# Six-axis industrial robot arm, 60 kg

**Who needs it, and why**
- Plants that load machines and move heavy workpieces. One floor-mounted arm must serve a wide cell and reach in through machine doors.

**What it must do**
- Carry 60 kg, with the centre of mass 225 mm in front of the tool flange.
- Reach 2,258 mm from the first axis to the wrist centre.
- Turn axes 1 to 6 at 170, 150, 165, 265, 250 and 340°/s.
- Turn ±180° on its base. Forearm and tool flange each roll at least five turns either way.
- Pass its wrist, and the 600 mm of arm behind the wrist centre, through an opening 250 mm square.
- Return to a taught point within 0.1 mm, approached from the same side.

**What it must fit**
- Tools to ISO 9409-1-100-6-M8.
- M20 floor anchors; a base within 800 × 800 mm, without plugs.
- Our present cabinet: 560 V for motors, 24 V for brakes, one power and one signal cable, with size 24B connectors.
- Mass at most 800 kg, for the customers' hoists.

**Safety, surroundings, service**
- ISO 10218-1. Every axis holds when power fails, and can be freed by hand control.
- Dust and water jets: IP65.
- A worn wrist is exchanged on site without opening the rest of the arm.

**Volume, cost, maker**
- 400 a year.
- Works cost at most €25,000 without the cabinet. Tooling at most €150,000, repaid within three years.
- We are a foundry with a machine shop. We can't finish gear teeth after hardening.

The designer's answer:

## What 60 kg at full stretch asks

The payload weighs 590 N and acts 0.375 m from the wrist centre, since I put the flange 150 mm in front of it. That makes 590 × 0.375 = 221 N m at the wrist.

For the reach I set the shoulder 400 mm out and 550 mm up, the upper arm 861 mm long, and the forearm 975 mm long with its axis 210 mm off the elbow. Stretched, that gives 400 + 861 + √(975² + 210²) = 2,258 mm.

I estimate 150 kg for the upper arm, 85 for the elbow, 18 for the forearm and 22 for the wrist. Axis 2 then holds 590 × 2.23 + 9.81 × (150 × 0.43 + 85 × 0.86 + 18 × 1.35 + 22 × 1.86) ≈ 3,300 N m. A 30 N m motor through a 156:1 reducer at 85% gives about 3,980, of which I use 3,900. So the arm needs no balancing spring.

A parallel link would let motor 3 and its reducer sit at the shoulder. It takes 38 kg off the elbow, or 38 × 9.81 × 0.86 = 320 N m. The shoulder drive already carries that, so the link's rods and joints would be cost without need. Motor 3 rides on the elbow. It needs about 1,100 N m and has 1,600.

Axis 1 carries no weight in its turning direction. Its peak of 7,800 N m on about 850 kg m² reaches full speed in roughly 0.3 s.

## A slim wrist that never unwinds

Motors at the wrist would be the direct way. But a 1.3 kW motor is 100 mm square and over 200 long, and the wrist is 205 mm wide without one. Their cables would also have to cross the rolling forearm: five turns over 0.75 m is 2,400° a metre.

So the three wrist motors sit behind the elbow and drive through concentric shafts. Motor 4 turns the forearm through spur gears and a hollow reducer. Motor 5 drives a 32 mm tube inside it. Motor 6 drives a 16.8 mm shaft inside the tube. No cable passes the elbow.

The inner shaft is the delicate one. It runs at 340/6 × 50 = 2,830 rpm. A plain bar on bearings 643 mm apart would whirl near 4,950 rpm; I count on 4,700. Hence the two bearings well inside the tube, and 1.6 mm of room all round.

With the head square to the forearm, axes 4 and 5 each hold about 230 N m with the head's own weight. They are rated 285 and 245. Axis 6 is rated 120 N m, so the load may lie 0.2 m off its axis, if it then sits 40 mm nearer the flange to spare axis 5. One motor size serves all three.

## A whole circle, and a stop after it

A fixed stop block can't give ±180°, because block and stop have width. Here the turret's block pushes a dog 18° along a curved slot at the back of the base. The turret stops at 182°. At peak torque the dog takes about 7,800 / 0.275 = 28 kN. Axes 2 and 3 meet polyurethane buffers about 1° outside their ranges.

The harness rises through the middle of axis 1, in a sleeve of 68 mm bore. With 1.3 m between its clamps, half a turn twists it by about 140° a metre. A loop outside the drum would have to wrap half round it and would trail in the cell. From the turret a 54 mm conduit runs through the upper arm to the elbow, with a free loop at each joint.

## Iron near the floor, aluminium far out

Ten pieces are castings. If they share the €150,000 equally, each has €15,000, or €12.50 a piece over 1,200 arms. That is meant for sand patterns, which aren't quoted yet. Permanent dies for pieces of this size would not fit, and weldments would cost labour on every arm.

Base, reducer ring, turret and upper arm are ductile iron, because stiffness counts there and weight does little harm. The upper arm hangs beside the forearm's plane, so about 185 kg twist it at a lever of 0.2 m: 360 N m. It is therefore a cored box, and the core leaves the conduit's tunnel. Wrist body and head are ductile iron too, since their walls are thin round many seats.

Elbow housing, motor plate, forearm and gear lid are A356 aluminium. In iron the forearm would weigh 2.6 times as much. Its static stress is only about 10 MPa near the tip, where the flutes are deepest, so stiffness sets the wall.

Castings get draft, and milled faces get stock. The pilots of reducer 2 and motor 2 are cut from one side in one set-up, so that the input gear runs true. Brackets are laser-cut and bent; shafts are turned and ground from 42CrMo4.

## Gears that stay as hardened

We can't finish flanks after hardening. So the exact ratios sit in bought cycloidal reducers, and our own spur gears work only on their fast side. Each pair gets a tenth of its module as backlash, to take growth in hardening and run-out. On axis 1 that is 0.30 mm at 120 mm radius. Behind the 34.86:1 reducer it becomes 0.16 mm at full reach. The bevels are bought as lapped pairs and set with shims.

## Brakes, connectors and seals

Every motor has a spring-applied 24 V brake. A small board behind the base panel carries six buttons, one for each brake. Soft caps, bonded to the panel, close the buttons' holes. The two 24B connectors sit beside it. Turning exits have lip seals, and the reducers' fixed joints have O-rings or liquid gasket.

## Building it, and taking the wrist off

The base comes first, then ring and sleeve, reducer 1, stop guide, turret, motors 1 and 2, upper arm, and elbow. The long shafts slide in from behind before the motor plate closes the gear room. The forearm follows from the front.

The wrist is built, shimmed and greased on the bench. It has its own short input shafts, and two floating splined sleeves join them to the long ones. Eight M8 screws, in two groups that a straight key reaches, hold it on. Each motor comes out with its pinion, input gear or coupling.

## Check against the brief

The changes called for below are not yet in the model: it still has the stops of axes 1 to 3 and the flange's screw circle as first designed, and it lacks the sealed cover at the base.

- **Payload:** met in drive torque at full stretch, with axis 5 closest (230 of 245 N m). The tilting loads on the reducers' main bearings, above all reducer 1's, are to be confirmed with their supplier.
- **Reach:** met, 2,258.4 mm. An upper arm of 860 mm would miss it by 0.6, so it has 861.
- **Speeds:** met by gearing; motor 1 is closest, at 3,950 of 4,000 rpm. Lifting the full load at full stretch and speed takes about 10 kW from a 5 kW motor, so only briefly. Duty is to be tested.
- **±180° and five turns:** met; 182° at the stop, and 7.5 turns set.
- **Opening:** met, 205 mm at the widest.
- **Repeatability:** to be tested. From the other side, axis 1's gears can add 0.16 mm.
- **Tool face:** met in its mating sizes, but the flange's own screw pockets break into the wall of the centring recess. This stays open: their circle must shrink from 66 to under 52 mm, if reducer 6's supplier can tap it there.
- **Anchors, base and cabinet:** anchors and base met; 22 mm holes, and 727 × 710 mm with the sockets. The cabinet's voltages and connector size match; its pin layout, the 40 A peaks and the encoders' 12 V are still to be checked against its papers.
- **Mass:** met; planned at 645 kg, and about 700 when the pieces are added up.
- **Power failure and hand release:** to be tested. The brakes' torque is still to be specified: axis 2's must hold at least 3,300 / 156 = 21 N m. They close without power, but the release buttons need 24 V, which a dead cabinet may not give. So each arm comes with a 24 V battery on a 24B plug. Once the cabinet is locked off and its 560 V has drained, the battery takes the power cable's place at the base and feeds only the buttons.
- **ISO 10218-1:** missed at axis 1's stop; the rest is to be tested. A run at full speed into axis 1's stop bends the dog and crushes the pad; both are then renewed. This is the weakest point. The turning arm brings ½ × 850 × 2.97² ≈ 3,700 J, or about 125 kN even over the pad's whole 30 mm, so stop block, dog, guide and their bolts must be worked out anew and tested before release: they may bend, but not let go. The buffers of axes 2 and 3 aren't sized yet either: axis 2 brings ½ × 500 × 2.62² ≈ 1,700 J, or 38 kN even over a buffer's whole 45 mm. Buffers, lugs and screws must be worked out for both axes.
- **IP65:** missed at the base. The caps keep water out of the buttons' holes, but the drum has an open arch at the floor. Before release the board and the backs of both sockets, one of them at 560 V, need a sealed cover. Its seals for the seven leads that leave it, and the room for their bends, must be worked out, and the panel so closed must pass a dust test and a jet test. The motors and plugs must be ordered to IP65 as well, and the whole arm tested.
- **Wrist exchange:** met; eight screws free it, and the long shafts stay in with their seals.
- **Cost:** not costed; the €25,000, the tooling and its payback all need quotes before release. Sand patterns, one wrist motor size, no link or balancer, and unground gears serve it.

design.py (build123d, millimetres) builds the pieces and their assembly, and ends with product, the parts list, where each made piece names the folder of its shop programs. Its other words: bodies: what moves as one, the first standing still; joins: how the copies of a body hold; joints: a tree, each at 0 in the pose drawn; stops: copies that meet at the end of a range; couples: gears, screws, belts and cables; followers: pushed along until they touch; cables: drawn only; order: each copy with the way it comes from, and how far; show: about six seconds of the product at work; stands: false if it is held, hung or bolted down; mounted: what a wall, door or bench holds; pushed: stays until it is moved on; yearly: how many are made in a year; spec: the ratings, loads, sizes and flows of such a product; drives: what moves each axis; tools: tool points with their payload. Part 1 of 5:

FILE: design.py
"""Six-axis industrial robot arm, 60 kg payload, 2258 mm reach."""

import math
from functools import cache
from typing import NamedTuple

from build123d import *


# ---------------------------------------------------------------- axes and pose
# Each link has its own frame: X forward, Y to the robot's left, Z up.
SHOULDER_X, SHOULDER_Z = 400, 550
ARM_LENGTH, ELBOW_OFFSET, FOREARM_LENGTH, HEAD_LENGTH = 861, 210, 975, 150
POSE = {1: 20.5, 2: 38, 3: 25.5, 4: 61, 5: -65, 6: 0}
TRAVEL = {1: (-180, 180), 2: (-60, 125), 3: (-90, 75), 4: (-2700, 2700), 5: (-123, 123), 6: (-2700, 2700)}  # axis 3 counts from the forearm square to the arm

BASE = Rot(0, 0, -90)
TURRET = BASE * Rot(0, 0, POSE[1])
SHOULDER = TURRET * Pos(SHOULDER_X, 0, SHOULDER_Z)
ARM = SHOULDER * Rot(0, POSE[2], 0)
ARM_TOP = ARM * Pos(0, 0, ARM_LENGTH)
ELBOW = ARM_TOP * Rot(0, POSE[3], 0)
GEAR_CASE = ELBOW * Pos(0, 0, ELBOW_OFFSET)
FOREARM = GEAR_CASE * Rot(POSE[4], 0, 0)
WRIST = FOREARM * Pos(FOREARM_LENGTH, 0, 0)
HEAD = WRIST * Rot(0, POSE[5], 0)
FLANGE = HEAD * Rot(POSE[6], 0, 0)

WAY = {"+X": (1, 0, 0), "-X": (-1, 0, 0), "+Y": (0, 1, 0), "-Y": (0, -1, 0), "+Z": (0, 0, 1), "-Z": (0, 0, -1)}
PITCH = {3: 0.5, 4: 0.7, 5: 0.8, 6: 1, 8: 1.25, 10: 1.5, 12: 1.75, 16: 2}
CLEARANCE = {3: 3.4, 4: 4.5, 5: 5.5, 6: 6.6, 8: 9, 10: 11, 12: 13.5, 16: 17.5}
STOCK, DRAFT, EDGE = 3, 1.2, 0.5
PLAY, TIGHT, SNUG, SLIDE = 0.05, 0.02, 0.01, 0.02  # off a spigot; on a ground seat; on that of a small bearing; off a ground seat that slides
DOWEL_LENGTH, PIN_LEAD = {6: 12, 8: 20, 10: 24}, 0.8
DIAMOND_GRIP, DIAMOND_PLAY = 0.03, 0.08  # on a diamond pin's shank, and off its head
DIAMOND_WAIST, DIAMOND_TIPS = 0.6, 1.35  # the diagonals of the rhombus that relieves its head, in diameters
CENTRE = (0, 0)


# ---------------------------------------------------------------- features
def point(way, spot, level):
    """A spot (y, z), (x, z) or (x, y) at a level along X, Y or Z."""
    u, v = spot
    return {"X": (level, u, v), "Y": (u, level, v), "Z": (u, v, level)}[way[1]]


def plane(way, spot=CENTRE, level=0):
    """The plane through that point that looks along way."""
    return Plane(point(way, spot, level), x_dir=WAY["+Y" if way[1] == "X" else "+X"], z_dir=WAY[way])


def polar(radius, angle, centre=CENTRE):
    return centre[0] + radius * math.cos(math.radians(angle)), centre[1] + radius * math.sin(math.radians(angle))


def bolt_circle(d, count, first=0, centre=CENTRE):
    return [polar(d / 2, first + 360 * k / count, centre) for k in range(count)]


def bolt_groups(d, middles, offsets, centre=CENTRE):
    return [polar(d / 2, middle + offset, centre) for middle in middles for offset in offsets]


def corners(width, height, centre=CENTRE):
    return [(centre[0] + a * width / 2, centre[1] + b * height / 2) for a, b in ((1, 1), (-1, 1), (-1, -1), (1, -1))]


def flipped(spots):
    return [(u, -v) for u, v in spots]


def revolved(outline, where=Plane.XY):
    """The solid that an outline of (radius, height) sweeps about a plane's normal."""
    return where * Solid.revolve(Face(Wire.make_polygon([(r, 0, z) for r, z in outline])), 360, Axis.Z)


class Holes(NamedTuple):
    """Holes whose mouths lie at level and open toward way. kind: drill, flat (a counterbore), ream, tap (blind) or nut (tapped through)."""
    name: str
    way: str
    spots: list
    level: float
    d: float
    depth: float
    kind: str = "drill"
    rise: float = 0  # metal that stands above the mouth

    def solids(self):
        r, top = self.d / 2, self.rise + 0.5
        outline = [(0, top), (r, top), (r, -self.depth), (0, -self.depth)]
        if self.kind == "tap":
            core, floor = (self.d - PITCH[self.d]) / 2, -self.depth - 3 * PITCH[self.d]
            outline[3:] = [(core, -self.depth), (core, floor), (0, floor - core * math.tan(math.radians(20)))]
        if self.kind == "ream":  # it ends in the drill's point
            outline[3] = (0, -self.depth - 0.3 * self.d)
        return [revolved(outline, plane(self.way, spot, self.level)) for spot in self.spots]


class Bore(NamedTuple):
    """A bore with a lead-in at its mouth."""
    name: str
    way: str
    spot: tuple
    level: float
    d: float
    depth: float
    lead: float = 0.8
    rise: float = 0

    def solids(self):
        r, top = self.d / 2, self.rise + 0.5
        mouth = [(r + self.lead, top), (r + self.lead, 0), (r, -self.lead)] if self.lead else [(r, top)]
        return [revolved([(0, top), *mouth, (r, -self.depth), (0, -self.depth)], plane(self.way, self.spot, self.level))]


class Seat(NamedTuple):
    """A round face at level, cleared to rise above it; a spigot of that diameter may stay standing."""
    name: str
    way: str
    spot: tuple
    level: float
    d: float
    rise: float = 8
    spigot: float = 0

    def solids(self):
        a, b = self.spigot / 2, self.d / 2
        return [revolved([(a, 0), (b, 0), (b, self.rise), (a, self.rise)], plane(self.way, self.spot, self.level))]


class Pad(NamedTuple):
    """A face of width by height at level, with round corners, cleared to rise above it."""
    name: str
    way: str
    spot: tuple
    level: float
    width: float
    height: float
    rise: float = 8
    corner: float = 11

    def solids(self):
        where = plane(self.way, self.spot, self.level)
        outline = rounded_face(self.width, self.height, self.corner)
        return [Solid.extrude(where * outline, where.z_dir * self.rise)]


class Groove(NamedTuple):
    """A groove round a shaft of diameter d that lies along Z."""
    name: str
    d: float
    floor: float
    start: float
    end: float

    def solids(self):
        return [revolved(between(self.floor / 2, self.d / 2 + 1, self.start, self.end))]


class Recess(NamedTuple):
    """A groove of diameter d in a bore, from level on down."""
    name: str
    way: str
    spot: tuple
    level: float
    d: float
    width: float

    def solids(self):
        return [revolved(between(0, self.d / 2, -self.width, 0), plane(self.way, self.spot, self.level))]


def o_ring_groove(d, z):
    """The groove for a cord of 2 in a spigot of diameter d."""
    return Groove("O-ring groove", d, d - 3.2, z - 1.4, z + 1.4)


def dowel_hole(way, spot, level, d):
    """One half of the seat of the dowel that clocks a joint"""
    return Holes("Dowel", way, [spot], level, d, DOWEL_LENGTH[d] / 2 + 1, "ream")


def zero_seat(way, spot, level, depth=10):
    """Both links of an axis have one. The mastering gauge's two pins enter them only when the axis stands at zero"""
    return Holes("Zero seat", way, [spot], level, 6, depth, "ream", 2)


def rounded_face(width, height, corner):
    face = Face.make_rect(width, height)
    return face.fillet_2d(corner, face.vertices())


def machine(features):
    """Cuts the features, one after the other, from the part that is being built."""
    for feature in features:
        add(feature.solids(), mode=Mode.SUBTRACT, clean=False)


def tapped(features):
    """The threads of a bought unit's tapped holes."""
    return [{"male": False, "d": f.d, "pitch": PITCH[f.d], "from": point(f.way, spot, f.level), "to": list(Vector(point(f.way, spot, f.level)) - Vector(WAY[f.way]) * f.depth)}
            for f in features if f.kind in ("tap", "nut") for spot in f.spots]


def drafted(sketch, parting, front, back=0, taper=DRAFT):
    """A sketch on the parting plane, drawn with draft to both sides."""
    face = sketch.faces()[0]
    halves = [Solid.extrude_taper(face, (0, 0, front), taper)] if front else []
    halves += [Solid.extrude_taper(face, (0, 0, back), taper).mirror(Plane.XY)] if back else []
    return parting * (halves[0].fuse(*halves[1:]) if len(halves) > 1 else halves[0])


def wedge(spots, parting, reach=300):
    """What lies within an outline on the parting plane, with the least draft: it gives flat end faces their draft."""
    return drafted(outline_of(spots), parting, reach, reach, 1)


def between(u0, u1, v0, v1):
    return [(u0, v0), (u1, v0), (u1, v1), (u0, v1)]


def outline_of(spots, corner=0):
    """A face through the spots, anticlockwise, with round corners."""
    face = Face(Wire.make_polygon([(u, v, 0) for u, v in spots]))
    return face.fillet_2d(corner, face.vertices()) if corner else face


def belt_outline(a, radius_a, b, radius_b):
    """Two circles and the tangents that join them."""
    heading = math.degrees(math.atan2(b[1] - a[1], b[0] - a[0]))
    side = math.degrees(math.acos((radius_a - radius_b) / math.dist(a, b)))
    rear = [(*polar(radius_a, heading + turn, a), 0) for turn in (side, 180, -side)]
    front = [(*polar(radius_b, heading + turn, b), 0) for turn in (-side, 0, side)]
    return Face(Wire([Edge.make_three_point_arc(*rear), Edge.make_line(rear[2], front[0]), Edge.make_three_point_arc(*front), Edge.make_line(front[2], rear[0])]))


def stepped(steps, inside=False, edge=EDGE):
    """The line (radius, z) along steps of (diameter, from, to), with every open edge chamfered. A cone joins two steps that stand apart."""
    sign, line = -1 if inside else 1, []
    for k, (d, start, end) in enumerate(steps):
        r, back = d / 2, d / 2 - sign * edge
        open_start = d and edge and (k == 0 or steps[k - 1][2] == start and sign * (d - steps[k - 1][0]) > 4.1 * edge)
        open_end = d and edge and (k == len(steps) - 1 or steps[k + 1][1] == end and sign * (d - steps[k + 1][0]) > 4.1 * edge)
        line += [(back, start), (r, start + edge)] if open_start else [(r, start)]
        line += [(r, end - edge), (back, end)] if open_end else [(r, end)]
    return line


def half_section(outside, inside=(), edge=EDGE):
    """The face that is revolved about Z to give a turned piece; an inside step of diameter 0 is a web."""
    bore = stepped(inside or [(0, outside[0][1], outside[-1][2])], True, edge)
    return Face(Wire.make_polygon([(r, 0, z) for r, z in stepped(outside, False, edge) + bore[::-1]]))


# A pair of spur gears has a tenth of its module as backlash: enough for the growth in hardening, the run-out and the play of the pilots together.
# The shop can't finish flanks after hardening, so they run as hobbed and hardened
PRESSURE_ANGLE, BACKLASH, BEVEL_BACKLASH = math.radians(20), 0.05, 0.04  # off each tooth's thickness: in modules; on the lapped bevels in mm


def half_tooth(module, pitch_r, r, backlash):
    """Half the angle that an involute tooth spans at radius r."""
    involute = lambda a: math.tan(a) - a
    return math.degrees((math.pi * module / 2 - backlash) / 2 / pitch_r + involute(PRESSURE_ANGLE) - involute(math.acos(min(1, pitch_r * math.cos(PRESSURE_ANGLE) / r))))


class Teeth(NamedTuple):
    """Involute teeth of 20 degrees on a spur gear or a spline; the first one lies on +X."""
    module: float
    count: int
    start: float
    end: float

    @property
    def tip_d(self):
        return round(self.module * (self.count + 2), 2)

    @property
    def backlash(self):
        return round(BACKLASH * self.module, 3)

    def outline(self, backlash=0):
        """The line round the teeth, a little beyond their tips."""
        pitch_r = self.module * self.count / 2
        base_r, root_r, top_r = pitch_r * math.cos(PRESSURE_ANGLE), pitch_r - 1.25 * self.module, pitch_r + 1.1 * self.module
        half = lambda r: half_tooth(self.module, pitch_r, r, backlash)
        flank, edges = (max(base_r, root_r), pitch_r, top_r), []
        for k in range(self.count):
            at = lambda r, side, n=k: (*polar(r, 360 * n / self.count + side * half(r)), 0)
            rising, falling = [at(r, -1) for r in flank], [at(r, 1) for r in flank[::-1]]
            edges += [Edge.make_three_point_arc(*rising), Edge.make_line(rising[2], falling[0]), Edge.make_three_point_arc(*falling), Edge.make_line(at(root_r, 1), at(root_r, -1, k + 1))]
            if base_r > root_r:
                edges += [Edge.make_line(at(root_r, -1), rising[0]), Edge.make_line(falling[2], at(root_r, 1))]
        return Wire(edges)

    def solids(self):
        """The ring of tooth gaps."""
        gaps = Face(Wire.make_circle(self.tip_d / 2 + 1), [self.outline(self.backlash)])
        return [Solid.extrude(Pos(0, 0, self.start - 1) * gaps, (0, 0, self.end - self.start + 2))]


# DIN 6885 parallel keys by shaft diameter (the low form on hollow shafts): width, height, depth in the shaft
# The roll gear is pressed on its hollow 60 seat, and is only clocked by a key of the 30 size.
KEYS = {10: (3, 3, 1.8), 12: (4, 4, 2.5), 19: (6, 6, 3.5), 24: (8, 7, 4), 28: (8, 7, 4), 30: (8, 5, 3), 50: (14, 6, 4), 60: (8, 5, 3)}


class Key(NamedTuple):
    """A key on the +X side of a shaft of diameter d."""
    d: float
    start: float
    end: float

    @property
    def floor(self):
        return self.d / 2 - KEYS[self.d][2]

    def solid(self, rise=0):
        width, height, _ = KEYS[self.d]
        outline = belt_outline((0, self.start + width / 2), width / 2, (0, self.end - width / 2), width / 2)
        return Solid.extrude(plane("+X", CENTRE, self.floor) * outline, (height + rise, 0, 0))

    def name(self):
        return "parallel key DIN 6885 A {}x{}x{:g}".format(*KEYS[self.d][:2], self.end - self.start)


def keyway_reach(d):
    return d / 2 + KEYS[d][1] - KEYS[d][2] + 0.2


def keyway(d, start, end):
    """The slot that a hub on a shaft of diameter d has for its key."""
    width = KEYS[d][0]
    return Solid.make_box(keyway_reach(d), width, end - start, Plane((0, -width / 2, start)))


BEND_R, BEND_K = {4: 4, 6: 10}, 0.38  # inside radius by thickness; where the neutral line lies


def bend_length(angle, thickness):
    """What a bend takes from the flat."""
    return math.radians(abs(angle)) * (BEND_R[thickness] + BEND_K * thickness)


def folded(flat, bends, thickness):
    """A flat blank, bent along lines (x, angle) across it; the strip before the first line stays in the XY plane."""
    strip = lambda a, b: (flat & Pos((a + b) / 2, 0) * Face.make_rect(b - a, 2000)).faces()[0]
    pieces, place, start = [], Location(), -1000
    for x, angle in bends:
        a, b = x - bend_length(angle, thickness) / 2, x + bend_length(angle, thickness) / 2
        span, z = strip(a, b).bounding_box(), BEND_R[thickness] + thickness if angle > 0 else -BEND_R[thickness]
        cut = Face(Wire.make_polygon([(a, span.min.Y, 0), (a, span.max.Y, 0), (a, span.max.Y, thickness), (a, span.min.Y, thickness)]))
        pieces += [place * Solid.extrude(strip(start, a), (0, 0, thickness)), place * Solid.revolve(cut, abs(angle), Axis((a, 0, z), (0, -angle, 0)))]
        place, start = place * Pos(a, 0, z) * Rot(0, -angle, 0) * Pos(-b, 0, -z), b
    return [*pieces, place * Solid.extrude(strip(start, 1000), (0, 0, thickness))]


def flat_lines(legs, angles, thickness):
    """Where the bend lines and the far edge lie in a blank whose straight legs have these lengths."""
    x, lines = legs[0], []
    for leg, angle in zip(legs[1:], angles):
        lines.append((x + bend_length(angle, thickness) / 2, angle))
        x += bend_length(angle, thickness) + leg
    return lines, x


ALONG_X, ALONG_Y = Location(plane("+X")), Location(plane("+Y"))  # lay a round piece's Z along a link's X or Y


# ---------------------------------------------------------------- servo motors
class Plug(NamedTuple):
    """A keyed round plug. No power plug has the encoder plug's thread."""
    thread: float
    pitch: float
    d: float
    length: float


MAIN_PLUG, ELBOW_PLUG, WRIST_PLUG, ENCODER_PLUG = Plug(40, 1.5, 46, 50), Plug(23, 1, 28, 36), Plug(16, 1, 24, 30), Plug(12, 1, 16, 30)


class Motor(NamedTuple):
    """A brushless servo with brake and encoder. The flange face is z = 0, the shaft points to +Z."""
    side: float
    bevel: float
    flange: float
    body: float
    cap: float
    pilot: float
    bolt_circle: float
    screw: int
    shaft: float
    shaft_length: float
    end_screw: int
    plug: Plug
    socket_pitch: float = 48
    socket_boss: float = 12
    round_cap: float = 0

    def bolts(self, centre=CENTRE):
        return bolt_circle(self.bolt_circle, 4, 45, centre)

    def sockets(self):
        """The mouths of the power socket and the encoder socket, each with its plug."""
        return [(plane("+X", (side * self.socket_pitch / 2, 30 - self.body), self.side / 2 + self.socket_boss), plug) for side, plug in ((-1, self.plug), (1, ENCODER_PLUG))]


MAIN_MOTOR = Motor(190, 38, 16, 196, 32, 180, 215, 12, 28, 70, 8, MAIN_PLUG, round_cap=130)
ELBOW_MOTOR = Motor(155, 39, 14, 200, 32, 130, 165, 10, 24, 60, 8, ELBOW_PLUG)
WRIST_MOTOR = Motor(100, 26, 8, 186, 24, 95, 115, 8, 19, 40, 6, WRIST_PLUG, 28, 2)
MOTOR_PILOT, MOTOR_COLLAR, PLUG_ELBOW = 3, 9, 12


def octagon(side, bevel):
    a, b = side / 2, side / 2 - bevel
    return outline_of([(a, b), (b, a), (-b, a), (-a, b), (-a, -b), (-b, -a), (b, -a), (a, -b)], 3)


def socket_solids(m):
    """The two socket bosses of a motor, and their threaded mouths."""
    return ([revolved(between(0, plug.d / 2, -14, 0), mouth) for mouth, plug in m.sockets()],
            [revolved(between(0, plug.thread / 2, -10, 0), mouth) for mouth, plug in m.sockets()])


def socket_threads(m):
    return [{"male": False, "d": plug.thread, "pitch": plug.pitch, "from": list(s.origin), "to": list(s.origin - s.z_dir * 10)} for s, plug in m.sockets()]


def make_stator(m):
    with BuildPart() as part:
        extrude(octagon(m.side, m.bevel), amount=-m.body)
        with BuildSketch():  # flutes for the screwdriver
            with Locations(*m.bolts()):
                Circle(m.screw + 2)
        extrude(amount=-m.body, mode=Mode.SUBTRACT)
        with BuildSketch():
            RectangleRounded(m.side, m.side, 8)
        extrude(amount=-m.flange)
        with BuildSketch():
            Circle((m.pilot - PLAY) / 2)
        extrude(amount=MOTOR_PILOT)
        machine([Holes("Bolts", "+Z", m.bolts(), 0, CLEARANCE[m.screw], m.flange)])
        # bores for the shaft, the magnets and the brake
        add(revolved([(0, 5), (m.shaft / 2 + 3.05, 5), (m.shaft / 2 + 3.05, -25), (m.side * 0.25 + 0.5, -25), (m.side * 0.25 + 0.5, 45 - m.body),
                      (m.side * 0.35, 45 - m.body), (m.side * 0.35, -m.body), (0, -m.body)]), mode=Mode.SUBTRACT)
        bosses, mouths = socket_solids(m)
        add(bosses)
        add(mouths, mode=Mode.SUBTRACT)
    return part.part


def make_rotor(m):
    with BuildPart() as part:
        revolve(half_section([(12, -m.body - 12, 5 - m.body), (m.shaft, 5 - m.body, 46 - m.body), (m.side / 2, 46 - m.body, -26),
                              (m.shaft + 6, -26, MOTOR_COLLAR), (m.shaft, MOTOR_COLLAR, m.shaft_length)]), Axis.Z)
        add(Key(m.shaft, MOTOR_COLLAR + 3, m.shaft_length - 3).solid())
        machine(shaft_end(m))
    return part.part


def shaft_end(m):
    return [Holes("End screw", "+Z", [CENTRE], m.shaft_length, m.end_screw, 2.5 * m.end_screw, "tap")]


def make_brake(m):
    with BuildPart() as part:
        revolve(half_section([(m.side * 0.7, 8 - m.body, 45 - m.body)], [(m.shaft + 0.2, 8 - m.body, 45 - m.body)]), Axis.Z)
    return part.part


def make_encoder(m):
    with BuildPart() as part:
        revolve(half_section([(58, -m.body - 15, -m.body)], [(12.2, -m.body - 15, -m.body)]), Axis.Z)
    return part.part


def make_motor_cap(m):
    with BuildPart() as part:
        extrude(Pos(0, 0, -m.body) * octagon(m.side - m.side // 25, m.bevel + m.side // 25), amount=-4 if m.round_cap else -m.cap)
        if m.round_cap:
            add(revolved(between(0, m.round_cap / 2, -m.body - m.cap, -m.body)))
        chamfer(part.faces().sort_by(Axis.Z)[0].edges(), 2)
        machine([Bore("Encoder", "+Z", CENTRE, -m.body, 58, 17, 0)])
    return part.part


def make_plug(p):
    with BuildPart() as part:
        revolve(half_section([(p.thread, -8, 0), (p.d, 0, p.length / 2), (0.75 * p.d, p.length / 2, p.length)]), Axis.Z)
    return part.part


def make_angled_plug(p):
    """Its lead leaves toward -Y."""
    with BuildPart() as part:
        revolve(half_section([(p.thread, -8, 0), (p.d, 0, 21)]), Axis.Z)
        with BuildSketch(Plane.XZ):
            with Locations((0, PLUG_ELBOW)):
                Circle(p.thread / 2)
        extrude(amount=p.length)
    return part.part


# ---------------------------------------------------------------- base
DRUM_D, DRUM_TOP, DRUM_WALL, PANEL_WALL, BASE_PARTING = 604, 185, 13, 17, 6
RIM_TOP, DECK_TOP, DECK_UNDER, DECK_BORE, RING_D = 184, 170, 146, 476, 580
FOOT_CIRCLE, FOOT_ANGLES, FOOT_R, FOOT_TOP = 700, (39.5, -39.5, 121, -121), 55, 38
FEET = [polar(FOOT_CIRCLE / 2, angle) for angle in FOOT_ANGLES]
PANEL_X, HOOD_HALF, HOOD_TOP = -370, 178, 225
PANEL_Z, PANEL_SIZE, PANEL_T, WINDOW = 115, (310, 180), 4, (266, 136)
PANEL_BOLTS = corners(290, 160, (0, PANEL_Z)) + [(0, PANEL_Z + 80), (0, PANEL_Z - 80)]
RING_BOLTS, RING_DOWEL = bolt_circle(516, 24, 7.5), (258, 0)
SCALE_R, SCALE_T, SCALE_Z, SCALE_HEIGHT, SCALE_ARC = 299, 4, 163, 30, 40
SCALE_SCREWS, SCALE_HOLE = (-17, -14.5, 0, 14.5, 17), Holes("Scale screw", "+Z", [CENTRE], 0, 5, 9, "tap")
SCALE_TICKS, TICK_SPAN = (-10, -8, -6, -4, 4, 6, 8, 10), (4, 14)

BASE_CUTS = [
    *[Seat("Foot", "-Z", foot, 0, 2 * FOOT_R) for foot in FEET],
    Bore("Ring seat", "+Z", CENTRE, RIM_TOP, RING_D, RIM_TOP - DECK_TOP),
    Holes("Ring bolts", "+Z", RING_BOLTS, DECK_TOP, 16, DECK_TOP - DECK_UNDER, "nut"),
    Holes("Anchor seats", "+Z", FEET, FOOT_TOP, 48, 2, "flat", 20),
    Holes("Anchors", "+Z", FEET, FOOT_TOP - 2, 22, FOOT_TOP - 2),  # for M20 floor anchors
    Holes("Floor pins", "-Z", [polar(FOOT_CIRCLE / 2 - 32, angle) for angle in FOOT_ANGLES[::3]], 0, 12, 20, "ream"),  # they set the robot down in the same place
    dowel_hole("+Z", RING_DOWEL, DECK_TOP, 10),
    Pad("Panel face", "-X", (0, PANEL_Z), PANEL_X, 2 * HOOD_HALF + 30, 250),
    Holes("Panel screws", "-X", PANEL_BOLTS, PANEL_X, 6, 10, "tap"),
]


def on_drum(angle, radius=SCALE_R):
    """The plane that looks out of the drum at the height of the scale."""
    return Plane((*polar(radius, angle), SCALE_Z), x_dir=(0, 0, 1), z_dir=(*polar(1, angle), 0))


@cache
def base_outside():
    parting = Plane.XY.offset(BASE_PARTING)
    with BuildPart() as part:
        with BuildSketch(parting):
            Circle(DRUM_D / 2)
        extrude(amount=DRUM_TOP - BASE_PARTING, taper=DRAFT)
        fillet(part.faces().sort_by(Axis.Z)[-1].edges(), 4)
        for angle, foot in zip(FOOT_ANGLES, FEET):
            lug = drafted(belt_outline(polar(200, angle), 98, foot, FOOT_R), parting, FOOT_TOP - BASE_PARTING, taper=4)
            add(lug.fillet(6, lug.faces().sort_by(Axis.Z)[-1].edges()))
            add(revolved([(0, BASE_PARTING), (99, BASE_PARTING), (96, FOOT_TOP - 2), (74, FOOT_TOP + 20), (0, FOOT_TOP + 20)], plane("+Z", polar(232, angle))))
            add(revolved([(0, -STOCK), (FOOT_R - 6, -STOCK), (FOOT_R - 4, BASE_PARTING), (0, BASE_PARTING)], plane("+Z", foot)))
        # the housing of the connectors
        hood = outline_of([(PANEL_X - 5.5, -HOOD_HALF), (-215, -HOOD_HALF - 8), (-215, HOOD_HALF + 8), (PANEL_X - 5.5, HOOD_HALF)], 14)
        hood = drafted(hood, parting, HOOD_TOP - BASE_PARTING, taper=1)
        add(hood.fillet(6, hood.faces().sort_by(Axis.Z)[-1].edges()))
        r = RING_D / 2
        add(revolved([(0, DECK_TOP + STOCK), (r - 3, DECK_TOP + STOCK), (r - 2.5, RIM_TOP), (r + 5, RIM_TOP), (r + 14, HOOD_TOP + 1), (0, HOOD_TOP + 1)]), mode=Mode.SUBTRACT)
    return part.part


@cache
def base_room():
    r = DRUM_D / 2 - DRUM_WALL
    with BuildPart() as part:
        add(revolved([(0, -30), (r - 2, -30), (r, BASE_PARTING), (r - 3, DECK_UNDER - 8), (r - 11, DECK_UNDER), (DECK_BORE / 2, DECK_UNDER),
                      (DECK_BORE / 2, DECK_TOP + STOCK), (DECK_BORE / 2 - 3, DECK_TOP + 33), (0, DECK_TOP + 33)]))
        inner, half = PANEL_X + PANEL_WALL, HOOD_HALF - DRUM_WALL - 2
        add(drafted(outline_of([(inner, -half), (-200, -half), (-200, half), (inner, half)], 10), Plane.XY.offset(BASE_PARTING), DECK_UNDER - 16, 30))
        attic = outline_of([(inner, 4 - half), (-200, 4 - half), (-200, half - 4), (inner, half - 4)], 10) - Face(Wire.make_circle(DRUM_D / 2 + 12))
        add(Solid.extrude(Pos(0, 0, PANEL_Z) * attic.faces()[0], (0, 0, HOOD_TOP - DRUM_WALL - PANEL_Z)))
        add(Solid.extrude(plane("-X", (0, PANEL_Z), inner + 40) * rounded_face(*WINDOW, 12), (-75, 0, 0)))
        # the arch under the front
        add(revolved([(0, BASE_PARTING - 1), (84, BASE_PARTING - 1), (60, 13), (30, 19.5), (0, 21)], plane("+Z", (DRUM_D / 2 - 9, 0))))
    return part.part


def make_base():
    with BuildPart() as part:
        add(base_outside())
        add(base_room(), mode=Mode.SUBTRACT)
        machine(BASE_CUTS)
        add([Location(on_drum(angle)) * SCALE_HOLE.solids()[0] for angle in SCALE_SCREWS], mode=Mode.SUBTRACT)
    return part.part


def make_scale_plate():
    with BuildPart() as part:
        with BuildSketch(Plane.XZ.rotated((0, 0, -SCALE_ARC / 2))):
            with Locations((SCALE_R + SCALE_T / 2, SCALE_Z)):
                Rectangle(SCALE_T, SCALE_HEIGHT)
        revolve(axis=Axis.Z, revolution_arc=SCALE_ARC)
        with Locations(*[on_drum(angle) for angle in SCALE_SCREWS]):
            Cylinder(CLEARANCE[5] / 2, 3 * SCALE_T, mode=Mode.SUBTRACT)
        with Locations(*[on_drum(angle, SCALE_R + SCALE_T) * Pos(sum(TICK_SPAN) / 2, 0) for angle in SCALE_TICKS]):
            Box(TICK_SPAN[1] - TICK_SPAN[0], 0.3, 0.6, mode=Mode.SUBTRACT)
    return part.part


ZERO_BUSH = [(28, 0, 10)], [(5.5, 0, 4), (16, 4, 10)]


def make_zero_bush():
    with BuildPart() as part:
        revolve(half_section(*ZERO_BUSH), Axis.Z)
    return part.part


# The connector panel, its sockets and the brake board lie in one frame: X to the robot's left, Y down, Z out of the base.
PANEL = BASE * Location(plane("-X", (0, PANEL_Z), PANEL_X))
PANEL_HOLES = [(y, PANEL_Z - z) for y, z in PANEL_BOLTS]
SOCKET_SPOTS, SOCKET_WINDOW, SOCKET_HOLES = [(55, -14), (55, 42)], (108, 35), (130, 32)  # bulkhead housings of size 24B; their levers face away from each other
BOARD_SPOT, BOARD_SIZE, BOARD_T, BOARD_GAP = (-75, 0), (100, 120), 1.6, 16
BOARD_HOLES = corners(90, 110)
BUTTONS, BUTTON_PINS = [(-10, 16 * k - 40) for k in range(6)], 4.8
BOARD_PLUGS = [(-38, 0), (38, 0)]
BOARD = PANEL * Pos(*BOARD_SPOT, -BOARD_GAP - BOARD_T)
SOCKET_BOLTS = [hole for spot in SOCKET_SPOTS for hole in corners(*SOCKET_HOLES, spot)]
on_panel = lambda spots: [(BOARD_SPOT[0] + u, BOARD_SPOT[1] + v) for u, v in spots]
EARTH_SPOT, LUG_T, TOOTHED_T = (90, -56), 1, 0.7
PANEL_CUTS = [Holes("Socket screws", "+Z", SOCKET_BOLTS, PANEL_T, 4, PANEL_T, "nut"), Holes("Earth screw", "+Z", [EARTH_SPOT], PANEL_T, 6, PANEL_T, "nut")]


def panel_flat():
    with BuildSketch() as flat:
        RectangleRounded(*PANEL_SIZE, 6)
        for spots, d in ((PANEL_HOLES, CLEARANCE[6]), (on_panel(BOARD_HOLES), CLEARANCE[3]), (on_panel(BUTTONS), 8)):
            with Locations(*spots):
                Circle(d / 2, mode=Mode.SUBTRACT)
        with Locations(*SOCKET_SPOTS):
            RectangleRounded(*SOCKET_WINDOW, 3, mode=Mode.SUBTRACT)
    return flat.sketch


def make_panel():
    with BuildPart() as part:
        extrude(panel_flat(), amount=PANEL_T)
        machine(PANEL_CUTS)
    return part.part


def make_socket():
    with BuildPart() as part:
        with BuildSketch():
            RectangleRounded(140, 43, 4)
        extrude(amount=4)
        with BuildSketch():
            RectangleRounded(118, 43, 5)
        extrude(amount=28)
        with BuildSketch(Plane.XY.offset(28)):
            RectangleRounded(108, 33, 3)
        extrude(amount=-14, mode=Mode.SUBTRACT)
        with BuildSketch():
            RectangleRounded(104, 33, 3)
        extrude(amount=-14)
        with Locations((0, 24, 20)):  # locking lever
            Box(100, 6, 10)
        machine([Holes("Screws", "+Z", corners(*SOCKET_HOLES), 4, CLEARANCE[4], 4)])
    return part.part


def make_earth_lug():
    with BuildPart() as part:
        with BuildSketch():
            Circle(6)
            with Locations((-10, 0)):
                Rectangle(20, 6)
            Circle(3.2, mode=Mode.SUBTRACT)
        extrude(amount=LUG_T)
        with Locations((-16, 0, 3)):  # the barrel for the wire
            Box(8, 6, 6)
    return part.part


def make_brake_board():
    with BuildPart() as part:
        with BuildSketch():
            Rectangle(*BOARD_SIZE)
            with Locations(*BOARD_HOLES):
                Circle(1.6, mode=Mode.SUBTRACT)
            with Locations(*[(x, y + side * BUTTON_PINS / 2) for x, y in BUTTONS for side in (1, -1)]):
                Circle(1.25 / 2, mode=Mode.SUBTRACT)
        extrude(amount=BOARD_T)
    return part.part


def make_button():
    with BuildPart() as part:
        with BuildSketch():
            Rectangle(12, 12)
        extrude(amount=7)
        with BuildSketch():
            Circle(3.5)
        extrude(amount=BOARD_GAP + PANEL_T + 3)
    return part.part


def make_button_cap():
    """It is bonded to the panel's front, over a button that stands out by 3."""
    with BuildPart() as part:
        revolve(half_section([(14, 0, 5)], [(8, 0, 3.5), (0, 3.5, 5)], 0.3), Axis.Z)
    return part.part


def make_spacer():
    with BuildPart() as part:
        with BuildSketch():
            RegularPolygon(2.75, 6, major_radius=False)
            Circle(1.5, mode=Mode.SUBTRACT)
        extrude(amount=-BOARD_GAP)
    return part.part


# ---------------------------------------------------------------- axis 1
RING_FLANGE, RING_TOP, RING_HUB_D, RING_FLOOR = 187, 225, 410, 198
RIB_COUNT, RIB_WIDTH, RIB_LOW, RING_PARTING = 24, 15, 200, 173
CASE1_BOLTS, CASE1_PILOT, CASE1_SEAT, TURRET_FACE = bolt_circle(386, 16), 340, 257, 330
TURRET_BOLTS = bolt_groups(324, (93, -93), (-40, -24, -8, 8, 24, 40))
CASE1_DOWEL, TURRET_DOWEL, EARTH_ANGLE = polar(193, 11.25), (162, 0), 135
RING_EARTH = polar(220, EARTH_ANGLE)
# The harness's fixed clamp hangs under the ring, in line with the sockets
COMB_BOLTS, COMB_R, COMB_ANGLE = 64, 220, 165
RING_COMB = [polar(COMB_BOLTS / 2, COMB_ANGLE + turn, polar(COMB_R, COMB_ANGLE)) for turn in (90, -90)]
TURRET_PILOT, SLEEVE_D, SLEEVE_PILOT, SLEEVE_BORE, SLEEVE_BOLTS = 270, 80, 82, 68, bolt_circle(96, 6)
CENTRE_TEETH, PINION1_TEETH = Teeth(3, 80, 372, 400), Teeth(3, 20, 38, 70.5)
MOTOR1_X, MOTOR1_Z = -PINION1_TEETH.module * (CENTRE_TEETH.count + PINION1_TEETH.count) / 2, 440
CENTRE_BOLTS, CENTRE_PILOT = bolt_circle(118, 8), 100
O_RINGS1 = [(CASE1_PILOT, RING_TOP - 6), (TURRET_PILOT, TURRET_FACE + 3), (SLEEVE_PILOT, DECK_TOP + 10)]
DRAIN1 = Plane((*polar(RING_HUB_D / 2 + 1, 97.5), 208), z_dir=(*polar(1, 97.5), 0))  # between two ribs
DRAIN1_CUTS = [Holes("Oil way", "+Z", [CENTRE], 0, 5, 41), Holes("Drain", "+Z", [CENTRE], 0, 8, 12, "tap")]

RING_CUTS = [
    Seat("Underside", "-Z", CENTRE, DECK_TOP, RING_D + 20, 8, DECK_BORE - 70),
    Seat("Sleeve shoulder", "-Z", CENTRE, DECK_TOP, 140),
    Bore("Sleeve mouth", "-Z", CENTRE, DECK_TOP, SLEEVE_PILOT, 2, 1),
    Seat("Rim", "-Z", CENTRE, RING_FLANGE + 4, RING_D + 20, 30, RING_D - 0.4),
    Seat("Reducer face", "+Z", CENTRE, RING_TOP, RING_HUB_D + 10),
    Bore("Reducer pilot", "+Z", CENTRE, RING_TOP, CASE1_PILOT, 14),
    Seat("Sleeve boss", "+Z", CENTRE, RING_FLOOR, 130),
    Bore("Sleeve pilot", "+Z", CENTRE, RING_FLOOR, SLEEVE_PILOT, RING_FLOOR - DECK_TOP),
    Holes("Bolt seats", "+Z", RING_BOLTS, RING_FLANGE + 2, 32, 2, "flat"),
    Holes("Ring bolts", "+Z", RING_BOLTS, RING_FLANGE, CLEARANCE[16], RING_FLANGE - DECK_TOP),
    Holes("Reducer bolts", "+Z", CASE1_BOLTS, RING_TOP, 12, 22, "tap"),
    Holes("Sleeve screws", "-Z", SLEEVE_BOLTS, DECK_TOP, 5, 12, "tap"),
    Holes("Earth screw", "-Z", [RING_EARTH], DECK_TOP, 6, 10, "tap"),
    Holes("Clamp screw seats", "+Z", RING_COMB, RING_FLANGE + 2, 20, 2, "flat"),
    Holes("Clamp screws", "+Z", RING_COMB, RING_FLANGE, CLEARANCE[6], RING_FLANGE - DECK_TOP),
    dowel_hole("-Z", RING_DOWEL, DECK_TOP, 10),
    dowel_hole("+Z", CASE1_DOWEL, RING_TOP, 10),
]


@cache
def ring_casting():
    r, hub, pilot, low = RING_D / 2, RING_HUB_D / 2, CASE1_PILOT / 2, DECK_TOP - STOCK
    with BuildPart() as part:
        add(revolved([(35, low), (58, low), (61, RING_PARTING), (DECK_BORE / 2 - 6, RING_PARTING), (DECK_BORE / 2 - 3, low), (r + 2.5, low), (r + 3, RING_PARTING),
                      (r + 2, RING_FLANGE - 1.5), (r - 1.5, RING_FLANGE + 2), (hub + 4, RING_FLANGE + 2), (hub + 0.7, RING_FLANGE + 6), (hub, RING_TOP + STOCK),
                      (pilot - 3, RING_TOP + STOCK), (pilot - 4, 189), (pilot - 9, 184), (60, 184), (56, 188), (55, RING_FLOOR + STOCK), (36, RING_FLOOR + STOCK), (34, RING_PARTING)]))
        add(revolved([(0, low), (9, low), (11, RING_PARTING), (0, RING_PARTING)], plane("+Z", RING_EARTH)))
        add(drafted(Rot(0, 0, COMB_ANGLE) * outline_of(corners(32, COMB_BOLTS + 32, (COMB_R + 4, 0)), 5), Plane.XY.offset(RING_PARTING), 0, RING_PARTING - low, 10))
        foot, top = RIB_WIDTH / 2 + 1.5, RIB_WIDTH / 2 - 1
        rib = Solid.make_loft([Wire.make_polygon([(x, -foot, RING_FLANGE), (x, foot, RING_FLANGE), (x - lean, top, z), (x - lean, -top, z)])
                               for x, z, lean in ((hub - 5, RING_TOP - 2, 0), (r - 1, RIB_LOW, 1))], ruled=True)
        with PolarLocations(0, RIB_COUNT):
            add(rib)
    return part.part


def make_reducer_ring():
    with BuildPart() as part:
        add(ring_casting())
        machine(RING_CUTS)
        for hole in DRAIN1_CUTS:
            add(Location(DRAIN1) * hole.solids()[0], mode=Mode.SUBTRACT)
    return part.part


SLEEVE_ENDS = DECK_TOP - 6, MOTOR1_Z + 6
CABLE_SLEEVE = [(108, SLEEVE_ENDS[0], DECK_TOP), (SLEEVE_PILOT - SLIDE, DECK_TOP, RING_FLOOR), (SLEEVE_D, RING_FLOOR, SLEEVE_ENDS[1])], [(SLEEVE_BORE, *SLEEVE_ENDS)]
SLEEVE_CUTS = [Holes("Screws", "-Z", SLEEVE_BOLTS, SLEEVE_ENDS[0], CLEARANCE[5], DECK_TOP - SLEEVE_ENDS[0])]


def make_cable_sleeve():
    with BuildPart() as part:
        revolve(half_section(*CABLE_SLEEVE), Axis.Z)
        machine([o_ring_groove(*O_RINGS1[2]), *SLEEVE_CUTS])
    return part.part


def make_grommet():
    with BuildPart() as part:
        revolve(half_section([(SLEEVE_BORE, -12, 0), (SLEEVE_D - 2, 0, 4)], [(SLEEVE_BORE - 6, -12, 4)], 1), Axis.Z)
    return part.part


def make_reducer1_case():
    with BuildPart() as part:
        revolve(half_section([(CASE1_PILOT - PLAY, 213, RING_TOP), (RING_HUB_D, RING_TOP, 288), (364, 288, 316)], [(310.2, 213, 296.8), (346.2, 296.8, 316)], 1), Axis.Z)
        with BuildSketch(Plane.XY.offset(CASE1_SEAT)):  # notches for the bolt heads
            with PolarLocations(203, len(CASE1_BOLTS)):
                RectangleRounded(40, 42, 8)
        extrude(amount=40, mode=Mode.SUBTRACT)
        with BuildSketch(Plane.XY.offset(RING_TOP)):  # slots to prise it off by
            with PolarLocations(RING_HUB_D / 2, 4, 45):
                Rectangle(8, 36)
        extrude(amount=6, mode=Mode.SUBTRACT)
        machine([o_ring_groove(*O_RINGS1[0]), Holes("Bolts", "+Z", CASE1_BOLTS, CASE1_SEAT, CLEARANCE[12], CASE1_SEAT - RING_TOP), dowel_hole("-Z", CASE1_DOWEL, RING_TOP, 10)])
    return part.part


CARRIER1_CUTS = [Holes("Turret bolts", "+Z", TURRET_BOLTS, TURRET_FACE, 16, 24, "tap"), dowel_hole("+Z", TURRET_DOWEL, TURRET_FACE, 10)]


def make_reducer1_carrier():
    with BuildPart() as part:
        revolve(half_section([(310, 214, 297), (346, 297, 317), (356, 317, TURRET_FACE), (TURRET_PILOT - PLAY, TURRET_FACE, TURRET_FACE + 6)], [(136.2, 214, TURRET_FACE + 6)], 1), Axis.Z)
        machine([o_ring_groove(*O_RINGS1[1]), *CARRIER1_CUTS])
    return part.part


INPUT1_CUTS = [Holes("Gear screws", "+Z", CENTRE_BOLTS, CENTRE_TEETH.start, 8, 16, "tap")]


def make_reducer1_input():
    with BuildPart() as part:
        revolve(half_section([(136, 216, CENTRE_TEETH.start), (CENTRE_PILOT - PLAY, CENTRE_TEETH.start, CENTRE_TEETH.start + 8)], [(88, 216, CENTRE_TEETH.start + 8)]), Axis.Z)
        machine(INPUT1_CUTS)
    return part.part


class Gear(NamedTuple):
    """A turned blank with spur teeth, and a keyway in the bore of that diameter."""
    teeth: Teeth
    outside: list
    inside: list
    keyed: float = 0


CENTRE_GEAR = Gear(CENTRE_TEETH, [(CENTRE_TEETH.tip_d, 372, 400)], [(CENTRE_PILOT, 372, 386), (200, 386, 400)])
CENTRE_GEAR_CUTS = [Holes("Gear screws", "+Z", CENTRE_BOLTS, 386, CLEARANCE[8], 14)]
PINION1 = Gear(PINION1_TEETH, [(44, MOTOR_COLLAR, 38), (PINION1_TEETH.tip_d, 38, 70.5)], [(28, MOTOR_COLLAR, 70.5)], 28)


def make_gear(gear, cuts=()):
    with BuildPart() as part:
        revolve(half_section(gear.outside, gear.inside), Axis.Z)
        add(gear.teeth.solids(), mode=Mode.SUBTRACT)
        if gear.keyed:
            add(keyway(gear.keyed, *next(step[1:] for step in gear.inside if step[0] == gear.keyed)), mode=Mode.SUBTRACT)
        machine(cuts)
    return part.part


def make_centre_gear():
    return make_gear(CENTRE_GEAR, CENTRE_GEAR_CUTS)


def make_main_pinion():
    return make_gear(PINION1)


# ---------------------------------------------------------------- turret
SIDE = Plane.XZ  # the parting of turret, arm and elbow: front is -Y
AXIS2 = (SHOULDER_X, SHOULDER_Z)
TABLE_D, TABLE_TOP, TABLE_SEAT, HOUSING_R, HOUSING_TOP, CHAMBER_R, CHAMBER_TOP = 480, 357, 350, 144, 426, 128, 410
CHEEK_R, CASE2_Y, CASE2_PILOT, MOTOR2_Y = 185, -46, 280, 22
CASE2_CIRCLE, CASE2_FLOOR = 308, -10
CASE2_BOLTS, CASE2_DOWEL = bolt_circle(CASE2_CIRCLE, 20, 9, AXIS2), polar(CASE2_CIRCLE / 2, 180, AXIS2)
EYE_TOP = 756
LIFT_X, LIFT_WIDTH, LIFT_T, LIFT_INNER, LIFT_TIP = 36, 64, 15, 184, 322
LIFT_BOLTS = [(LIFT_X + u, 204) for u in (-14, 14)]
POST_X, POST_WIDTH, POST_Y = -45, 76, -180
POST_BOLTS = [(POST_X + u, -216) for u in (-20, 20)]
STAND_BOLTS = [(u, -76) for u in (-22, 22)]
OIL1, OIL2 = (-30, 96), bolt_circle(236, 2, 90, AXIS2)
STOP1_X, STOP1_SIZE, STOP1_PAD, STOP1_GRIP = 265, (70, 60, 50), 30, 32
STOP1_BOLTS = [(u, 0) for u in (-19, 19)]
# Axis 2 stops on two buffers, each squeezed between a lug of the arm and a lug of the turret. A buffer's face leans from the arm's axis, and passes axis 2 at an offset.
BUFFER_SIZE, BUFFER_REACH, BUFFER_LEAN, BUFFER_OFFSET, BUFFER_Y = (64, 48, 45), 242, 26, 37, -50
SPINE_Y, OVERTRAVEL = -72, 1  # degrees beyond the range


def buffer_line(end, back, half, turn=0, centre=CENTRE):
    """The inner and outer end of a line so far behind the face of the buffer for that end of the range, with the arm turned by turn."""
    side = (-1, 1)[end]
    heading = 90 - turn - side * BUFFER_LEAN
    return [polar(BUFFER_REACH + along, heading, polar(BUFFER_OFFSET + back, heading + side * 90, centre)) for along in (-half, half)]


def turret_stop(end):
    """The turret's face that this buffer meets, on the parting."""
    return buffer_line(end, -BUFFER_Y * math.tan(math.radians(DRAFT)), 38, TRAVEL[2][end] + (-OVERTRAVEL, OVERTRAVEL)[end], AXIS2)

TURRET_CUTS = [
    Seat("Underside", "-Z", CENTRE, TURRET_FACE, TABLE_D + 20),
    Bore("Reducer 1 pilot", "-Z", CENTRE, TURRET_FACE, TURRET_PILOT, 8),
    Pad("Motor 1 face", "+Z", (-102, 0), MOTOR1_Z, 328, 240),
    Bore("Motor 1 pilot", "+Z", (MOTOR1_X, 0), MOTOR1_Z, MAIN_MOTOR.pilot, MOTOR_PILOT + 1),
    Bore("Seal seat", "+Z", CENTRE, MOTOR1_Z, 100, 10),
    Holes("Motor 1 screws", "+Z", MAIN_MOTOR.bolts((MOTOR1_X, 0)), MOTOR1_Z, 12, 19, "tap"),
    Holes("Oil filler", "+Z", [OIL1], MOTOR1_Z, 16, MOTOR1_Z - CHAMBER_TOP, "nut"),
    Holes("Stand screws", "+Z", STAND_BOLTS, MOTOR1_Z, 8, 15, "tap"),
    Pad("Left lug seat", "+Z", (LIFT_X, 222), TABLE_SEAT, LIFT_WIDTH + 16, 86),
    Pad("Right lug and post seat", "+Z", (-8, -220), TABLE_SEAT, 170, 90),
    Holes("Bolt seats", "+Z", TURRET_BOLTS, TABLE_TOP, 28, TABLE_TOP - TABLE_SEAT, "flat"),
    Holes("Turret bolts", "+Z", TURRET_BOLTS, TABLE_SEAT, CLEARANCE[16], TABLE_SEAT - TURRET_FACE),
    Holes("Lug screws", "+Z", LIFT_BOLTS + flipped(LIFT_BOLTS), TABLE_SEAT, 12, TABLE_SEAT - TURRET_FACE, "nut"),
    Holes("Post screws", "+Z", POST_BOLTS, TABLE_SEAT, 8, TABLE_SEAT - TURRET_FACE, "nut"),
    Seat("Eye boss", "+Z", AXIS2[:1] + (0,), EYE_TOP, 70),
    Holes("Lifting eye", "+Z", [(SHOULDER_X, 0)], EYE_TOP, 16, 26, "tap"),
    Seat("Reducer 2 face", "-Y", AXIS2, CASE2_Y, 356),
    Bore("Reducer 2 pilot", "-Y", AXIS2, CASE2_Y, CASE2_PILOT, 18),
    Bore("Motor 2 pilot", "-Y", AXIS2, CASE2_FLOOR, MAIN_MOTOR.pilot, MOTOR2_Y - CASE2_FLOOR, 0),  # cut with the reducer's pilot, so that the input gear runs true
    Holes("Reducer 2 bolts", "-Y", CASE2_BOLTS, CASE2_Y, 12, 23, "tap"),
    Seat("Motor 2 face", "+Y", AXIS2, MOTOR2_Y, 280),
    Bore("Motor 2 mouth", "+Y", AXIS2, MOTOR2_Y, MAIN_MOTOR.pilot, 2),
    Holes("Motor 2 screws", "+Y", MAIN_MOTOR.bolts(AXIS2), MOTOR2_Y, 12, 20, "tap"),
    Holes("Oil filler and drain", "+Y", OIL2, MOTOR2_Y, 12, 32, "nut"),
    Pad("Stop seat", "-Z", (STOP1_X, 0), TURRET_FACE, STOP1_SIZE[0] + 12, STOP1_SIZE[1] + 34),
    Holes("Stop screws", "-Z", [(STOP1_X + u, v) for u, v in STOP1_BOLTS], TURRET_FACE, 16, 27, "tap"),
    dowel_hole("-Z", TURRET_DOWEL, TURRET_FACE, 10),
    dowel_hole("-Y", CASE2_DOWEL, CASE2_Y, 10),
    zero_seat("-Z", (345, 0), 316, 14),  # over the base's zero bush
    zero_seat("+X", (-33, SHOULDER_Z), SHOULDER_X + 175),
]


def soft_edged(solid, radius, *ways):
    """The solid with the edges of its outermost faces rounded."""
    return solid.fillet(radius, [edge for way in ways for edge in solid.faces().sort_by(Axis((0, 0, 0), WAY[way]))[-1].edges()])


@cache
def turret_outside():
    with BuildSketch() as cheek:
        with BuildLine():
            Polyline(polar(CHEEK_R, 128, AXIS2), (140, 588), (68, 504), (68, 345), (255, 345), (330, 316), (560, 313), (566, 319), (530, 388), polar(CHEEK_R, -50, AXIS2))
            ThreePointArc(polar(CHEEK_R, -50, AXIS2), polar(CHEEK_R, 40, AXIS2), polar(CHEEK_R, 128, AXIS2))
        make_face()
        fillet([v for v in cheek.vertices() if v.X > 500 and v.Y > 380], 8)
    with BuildSketch() as spine:
        with BuildLine():
            Polyline(polar(CHEEK_R, 156, AXIS2), (208, 614), (72, 490), (72, 344), (297, 343), polar(CHEEK_R, 243, AXIS2))
            ThreePointArc(polar(CHEEK_R, 243, AXIS2), polar(CHEEK_R, 200, AXIS2), polar(CHEEK_R, 156, AXIS2))
        make_face()
        fillet(spine.vertices(), 7)
    with BuildPart() as part:
        with BuildSketch(Plane.XY.offset(320)):
            Circle(TABLE_D / 2)
        extrude(amount=40)
        add(wedge(between(-260, 260, 324, TABLE_TOP), SIDE), mode=Mode.INTERSECT)
        add(revolved([(0, 345), (HOUSING_R + 1, 345), (HOUSING_R, HOUSING_TOP - 14), (HOUSING_R - 10, HOUSING_TOP - 4), (0, HOUSING_TOP)]))
        add(revolved([(0, 345), (56, 345), (56, 420), (0, 420)], plane("+Z", (MOTOR1_X, 0))))
        add(drafted(outline_of([(MOTOR1_X - 100, 409), (80, 409), (80, MOTOR1_Z + 5), (MOTOR1_X - 100, MOTOR1_Z + 5)], 4), SIDE, 98, 98, 1))
        add(revolved([(0, 415), (17, 415), (16, MOTOR1_Z + 2.2), (0, MOTOR1_Z + 2.6)], plane("+Z", OIL1)))
        add(soft_edged(drafted(cheek.sketch, SIDE, 20, 19), 3, "+Y", "-Y"))
        add(soft_edged(drafted(spine.sketch, SIDE, -SPINE_Y, 96, 1.5), 3.5, "+Y", "-Y"))
        add(revolved([(0, 0), (176, 0), (175, STOCK - CASE2_Y), (0, STOCK - CASE2_Y)], plane("-Y", AXIS2)))
        add(revolved([(0, 0), (140, 0), (136, MOTOR2_Y + STOCK), (0, MOTOR2_Y + STOCK)], plane("+Y", AXIS2)))
        add(revolved([(0, 700), (24, 700), (22, EYE_TOP + 2.4), (0, EYE_TOP + STOCK)], plane("+Z", (SHOULDER_X, 0))))
        # the tray under the reducer, whose corner leaves the arm room to squeeze its buffer, and the lugs that the arm's buffers meet
        tray = drafted(outline_of([(190, 334), (448, 333), (448, 353), (190, 355)], 3), SIDE, 200, 200, 1)
        add(tray & Solid.extrude(Pos(0, 0, 300) * outline_of([(170, -165), (376, -145), (440, -66), (460, 0), (320, 104), (170, 165)], 10), (0, 0, 100)))
        add(drafted(outline_of([(478, 318), (559, 315), *turret_stop(1)[::-1], (508, 386), (478, 362)], 2.5), SIDE, -SPINE_Y))
        add(drafted(outline_of([*turret_stop(0), (114, 522), (205, 594)], 2.5), SIDE, -SPINE_Y - 4))
        add(drafted(outline_of(between(STOP1_X - 38, STOP1_X + 38, TURRET_FACE - 4, 345), 2), SIDE, 40, 40, 1))
    return part.part


@cache
def turret_rooms():
    """The gear chamber, the pocket in the spine and the pocket behind reducer 2."""
    with BuildPart() as chamber:
        add(revolved([(0, 294), (CHAMBER_R + 2, 297), (CHAMBER_R + 3, 340), (CHAMBER_R, 344), (CHAMBER_R, CHAMBER_TOP - 6), (CHAMBER_R - 6, CHAMBER_TOP), (44, CHAMBER_TOP), (44, 470), (0, 471)]))
        add(revolved([(0, 352), (36, 352), (41, 357), (41, 470), (0, 471)], plane("+Z", (MOTOR1_X, 0))))
    pocket = outline_of([(92, 446), (162, 446), (162, 378), (264, 378), (214, 462), (198, 530), (199, 582), (92, 484)], 6)
    with BuildPart() as spine:
        add(drafted(pocket, SIDE, 112, 80, 1))
    r, pilot = CASE2_PILOT / 2, MAIN_MOTOR.pilot / 2 - STOCK
    behind = [(0, CASE2_Y - 4), (r - 2.5, CASE2_Y - 4), (r - 4, CASE2_FLOOR - 6), (r - 10, CASE2_FLOOR), (pilot, CASE2_FLOOR), (pilot - 0.5, 0), (pilot, MOTOR2_Y + 4), (0, MOTOR2_Y + 4)]
    return chamber.part, spine.part, revolved(behind, plane("+Y", AXIS2))


def make_turret():
    with BuildPart() as part:
        add(turret_outside())
        add(turret_rooms(), mode=Mode.SUBTRACT)
        machine(TURRET_CUTS)
    return part.part


# Axis 1's stop hangs under the turret. Its pads have 20 of stroke above their screws' heads.
STOP1_CUTS = [Holes("Heads", "+Z", STOP1_BOLTS, STOP1_SIZE[2], 26, STOP1_SIZE[2] - STOP1_GRIP, "flat"), Holes("Screws", "+Z", STOP1_BOLTS, STOP1_GRIP, CLEARANCE[16], STOP1_GRIP)]
PAD_BOLTS, PAD_GRIP = [(0, v) for v in (-11, 11)], 4
STOP1_SIDE_CUTS = [Holes("Pad screws", way, [(u, STOP1_SIZE[2] / 2 + v) for u, v in PAD_BOLTS], WAY[way][1] * STOP1_SIZE[1] / 2, 6, 14, "tap") for way in ("+Y", "-Y")]


def stop_outline():
    return rounded_face(*STOP1_SIZE[:2], 3)


def make_stop_block():
    with BuildPart() as part:
        extrude(stop_outline(), amount=STOP1_SIZE[2])
        machine(STOP1_CUTS + STOP1_SIDE_CUTS)
    return part.part


def make_stop_pad():
    with BuildPart() as part:
        with BuildSketch():
            RectangleRounded(STOP1_SIZE[0] - 6, STOP1_SIZE[2] - 2, 3)
        extrude(amount=STOP1_PAD)
        machine([Holes("Heads", "+Z", PAD_BOLTS, STOP1_PAD, 11, STOP1_PAD - PAD_GRIP, "flat"), Holes("Screws", "+Z", PAD_BOLTS, PAD_GRIP, CLEARANCE[6], PAD_GRIP)])
    return part.part


# The pads meet a dog at the back of the base, and push it to the end of its curved slot: so the turret has its whole turn, and stops 2 degrees beyond.
GUIDE_TOP, GUIDE_T, GUIDE_R, GUIDE_HALF, GUIDE_WIDTH, GUIDE_BOLTS = 260, 20, 345, 47, 372, RING_BOLTS[9:11] + RING_BOLTS[13:15]
GUIDE_POST = [(30, RING_FLANGE, GUIDE_TOP - GUIDE_T)], [(18, RING_FLANGE, GUIDE_TOP - GUIDE_T)]
DOG_R, DOG_SIZE, DOG_FOOT, DOG_SEAT, FINGER_REACH = 300, (110, 44, 64), 18, 3, 48  # the finger reaches inward over the guide's bolts, and stays inside the turret's tray
DOG_LEAN = 16  # the angle between block and dog when a pad lies flat on the dog's finger
DOG_TRAVEL = DOG_LEAN + 2
TONGUE_WIDTH, TONGUE_HALF, TONGUE_PLAY, TONGUE_HEIGHT, KEEPER_T = 24, 10, 0.3, GUIDE_T + 0.6, 12
DOG_BOLTS = [polar(DOG_R, 90 + angle, (0, -DOG_R)) for angle in (-8, 8)]
DOG_CUTS = [Holes("Heads", "+Z", DOG_BOLTS, DOG_FOOT, 20, DOG_FOOT - DOG_SEAT, "flat"), Holes("Screws", "+Z", DOG_BOLTS, DOG_SEAT, CLEARANCE[12], DOG_SEAT + TONGUE_HEIGHT)]
KEEPER_CUTS = [Holes("Screws", "+Z", DOG_BOLTS, KEEPER_T, 12, KEEPER_T, "nut")]


def sector(inner, outer, middle, half, corner=0):
    """A part of a ring about the origin, so many degrees to both sides of its middle."""
    with BuildSketch() as sketch:
        with BuildLine():
            arcs = [CenterArc(CENTRE, radius, middle - half, 2 * half) for radius in (inner, outer)]
            for end in (0, 1):
                Line(arcs[0] @ end, arcs[1] @ end)
        make_face()
        if corner:
            fillet(sketch.vertices(), corner)
    return sketch.face()
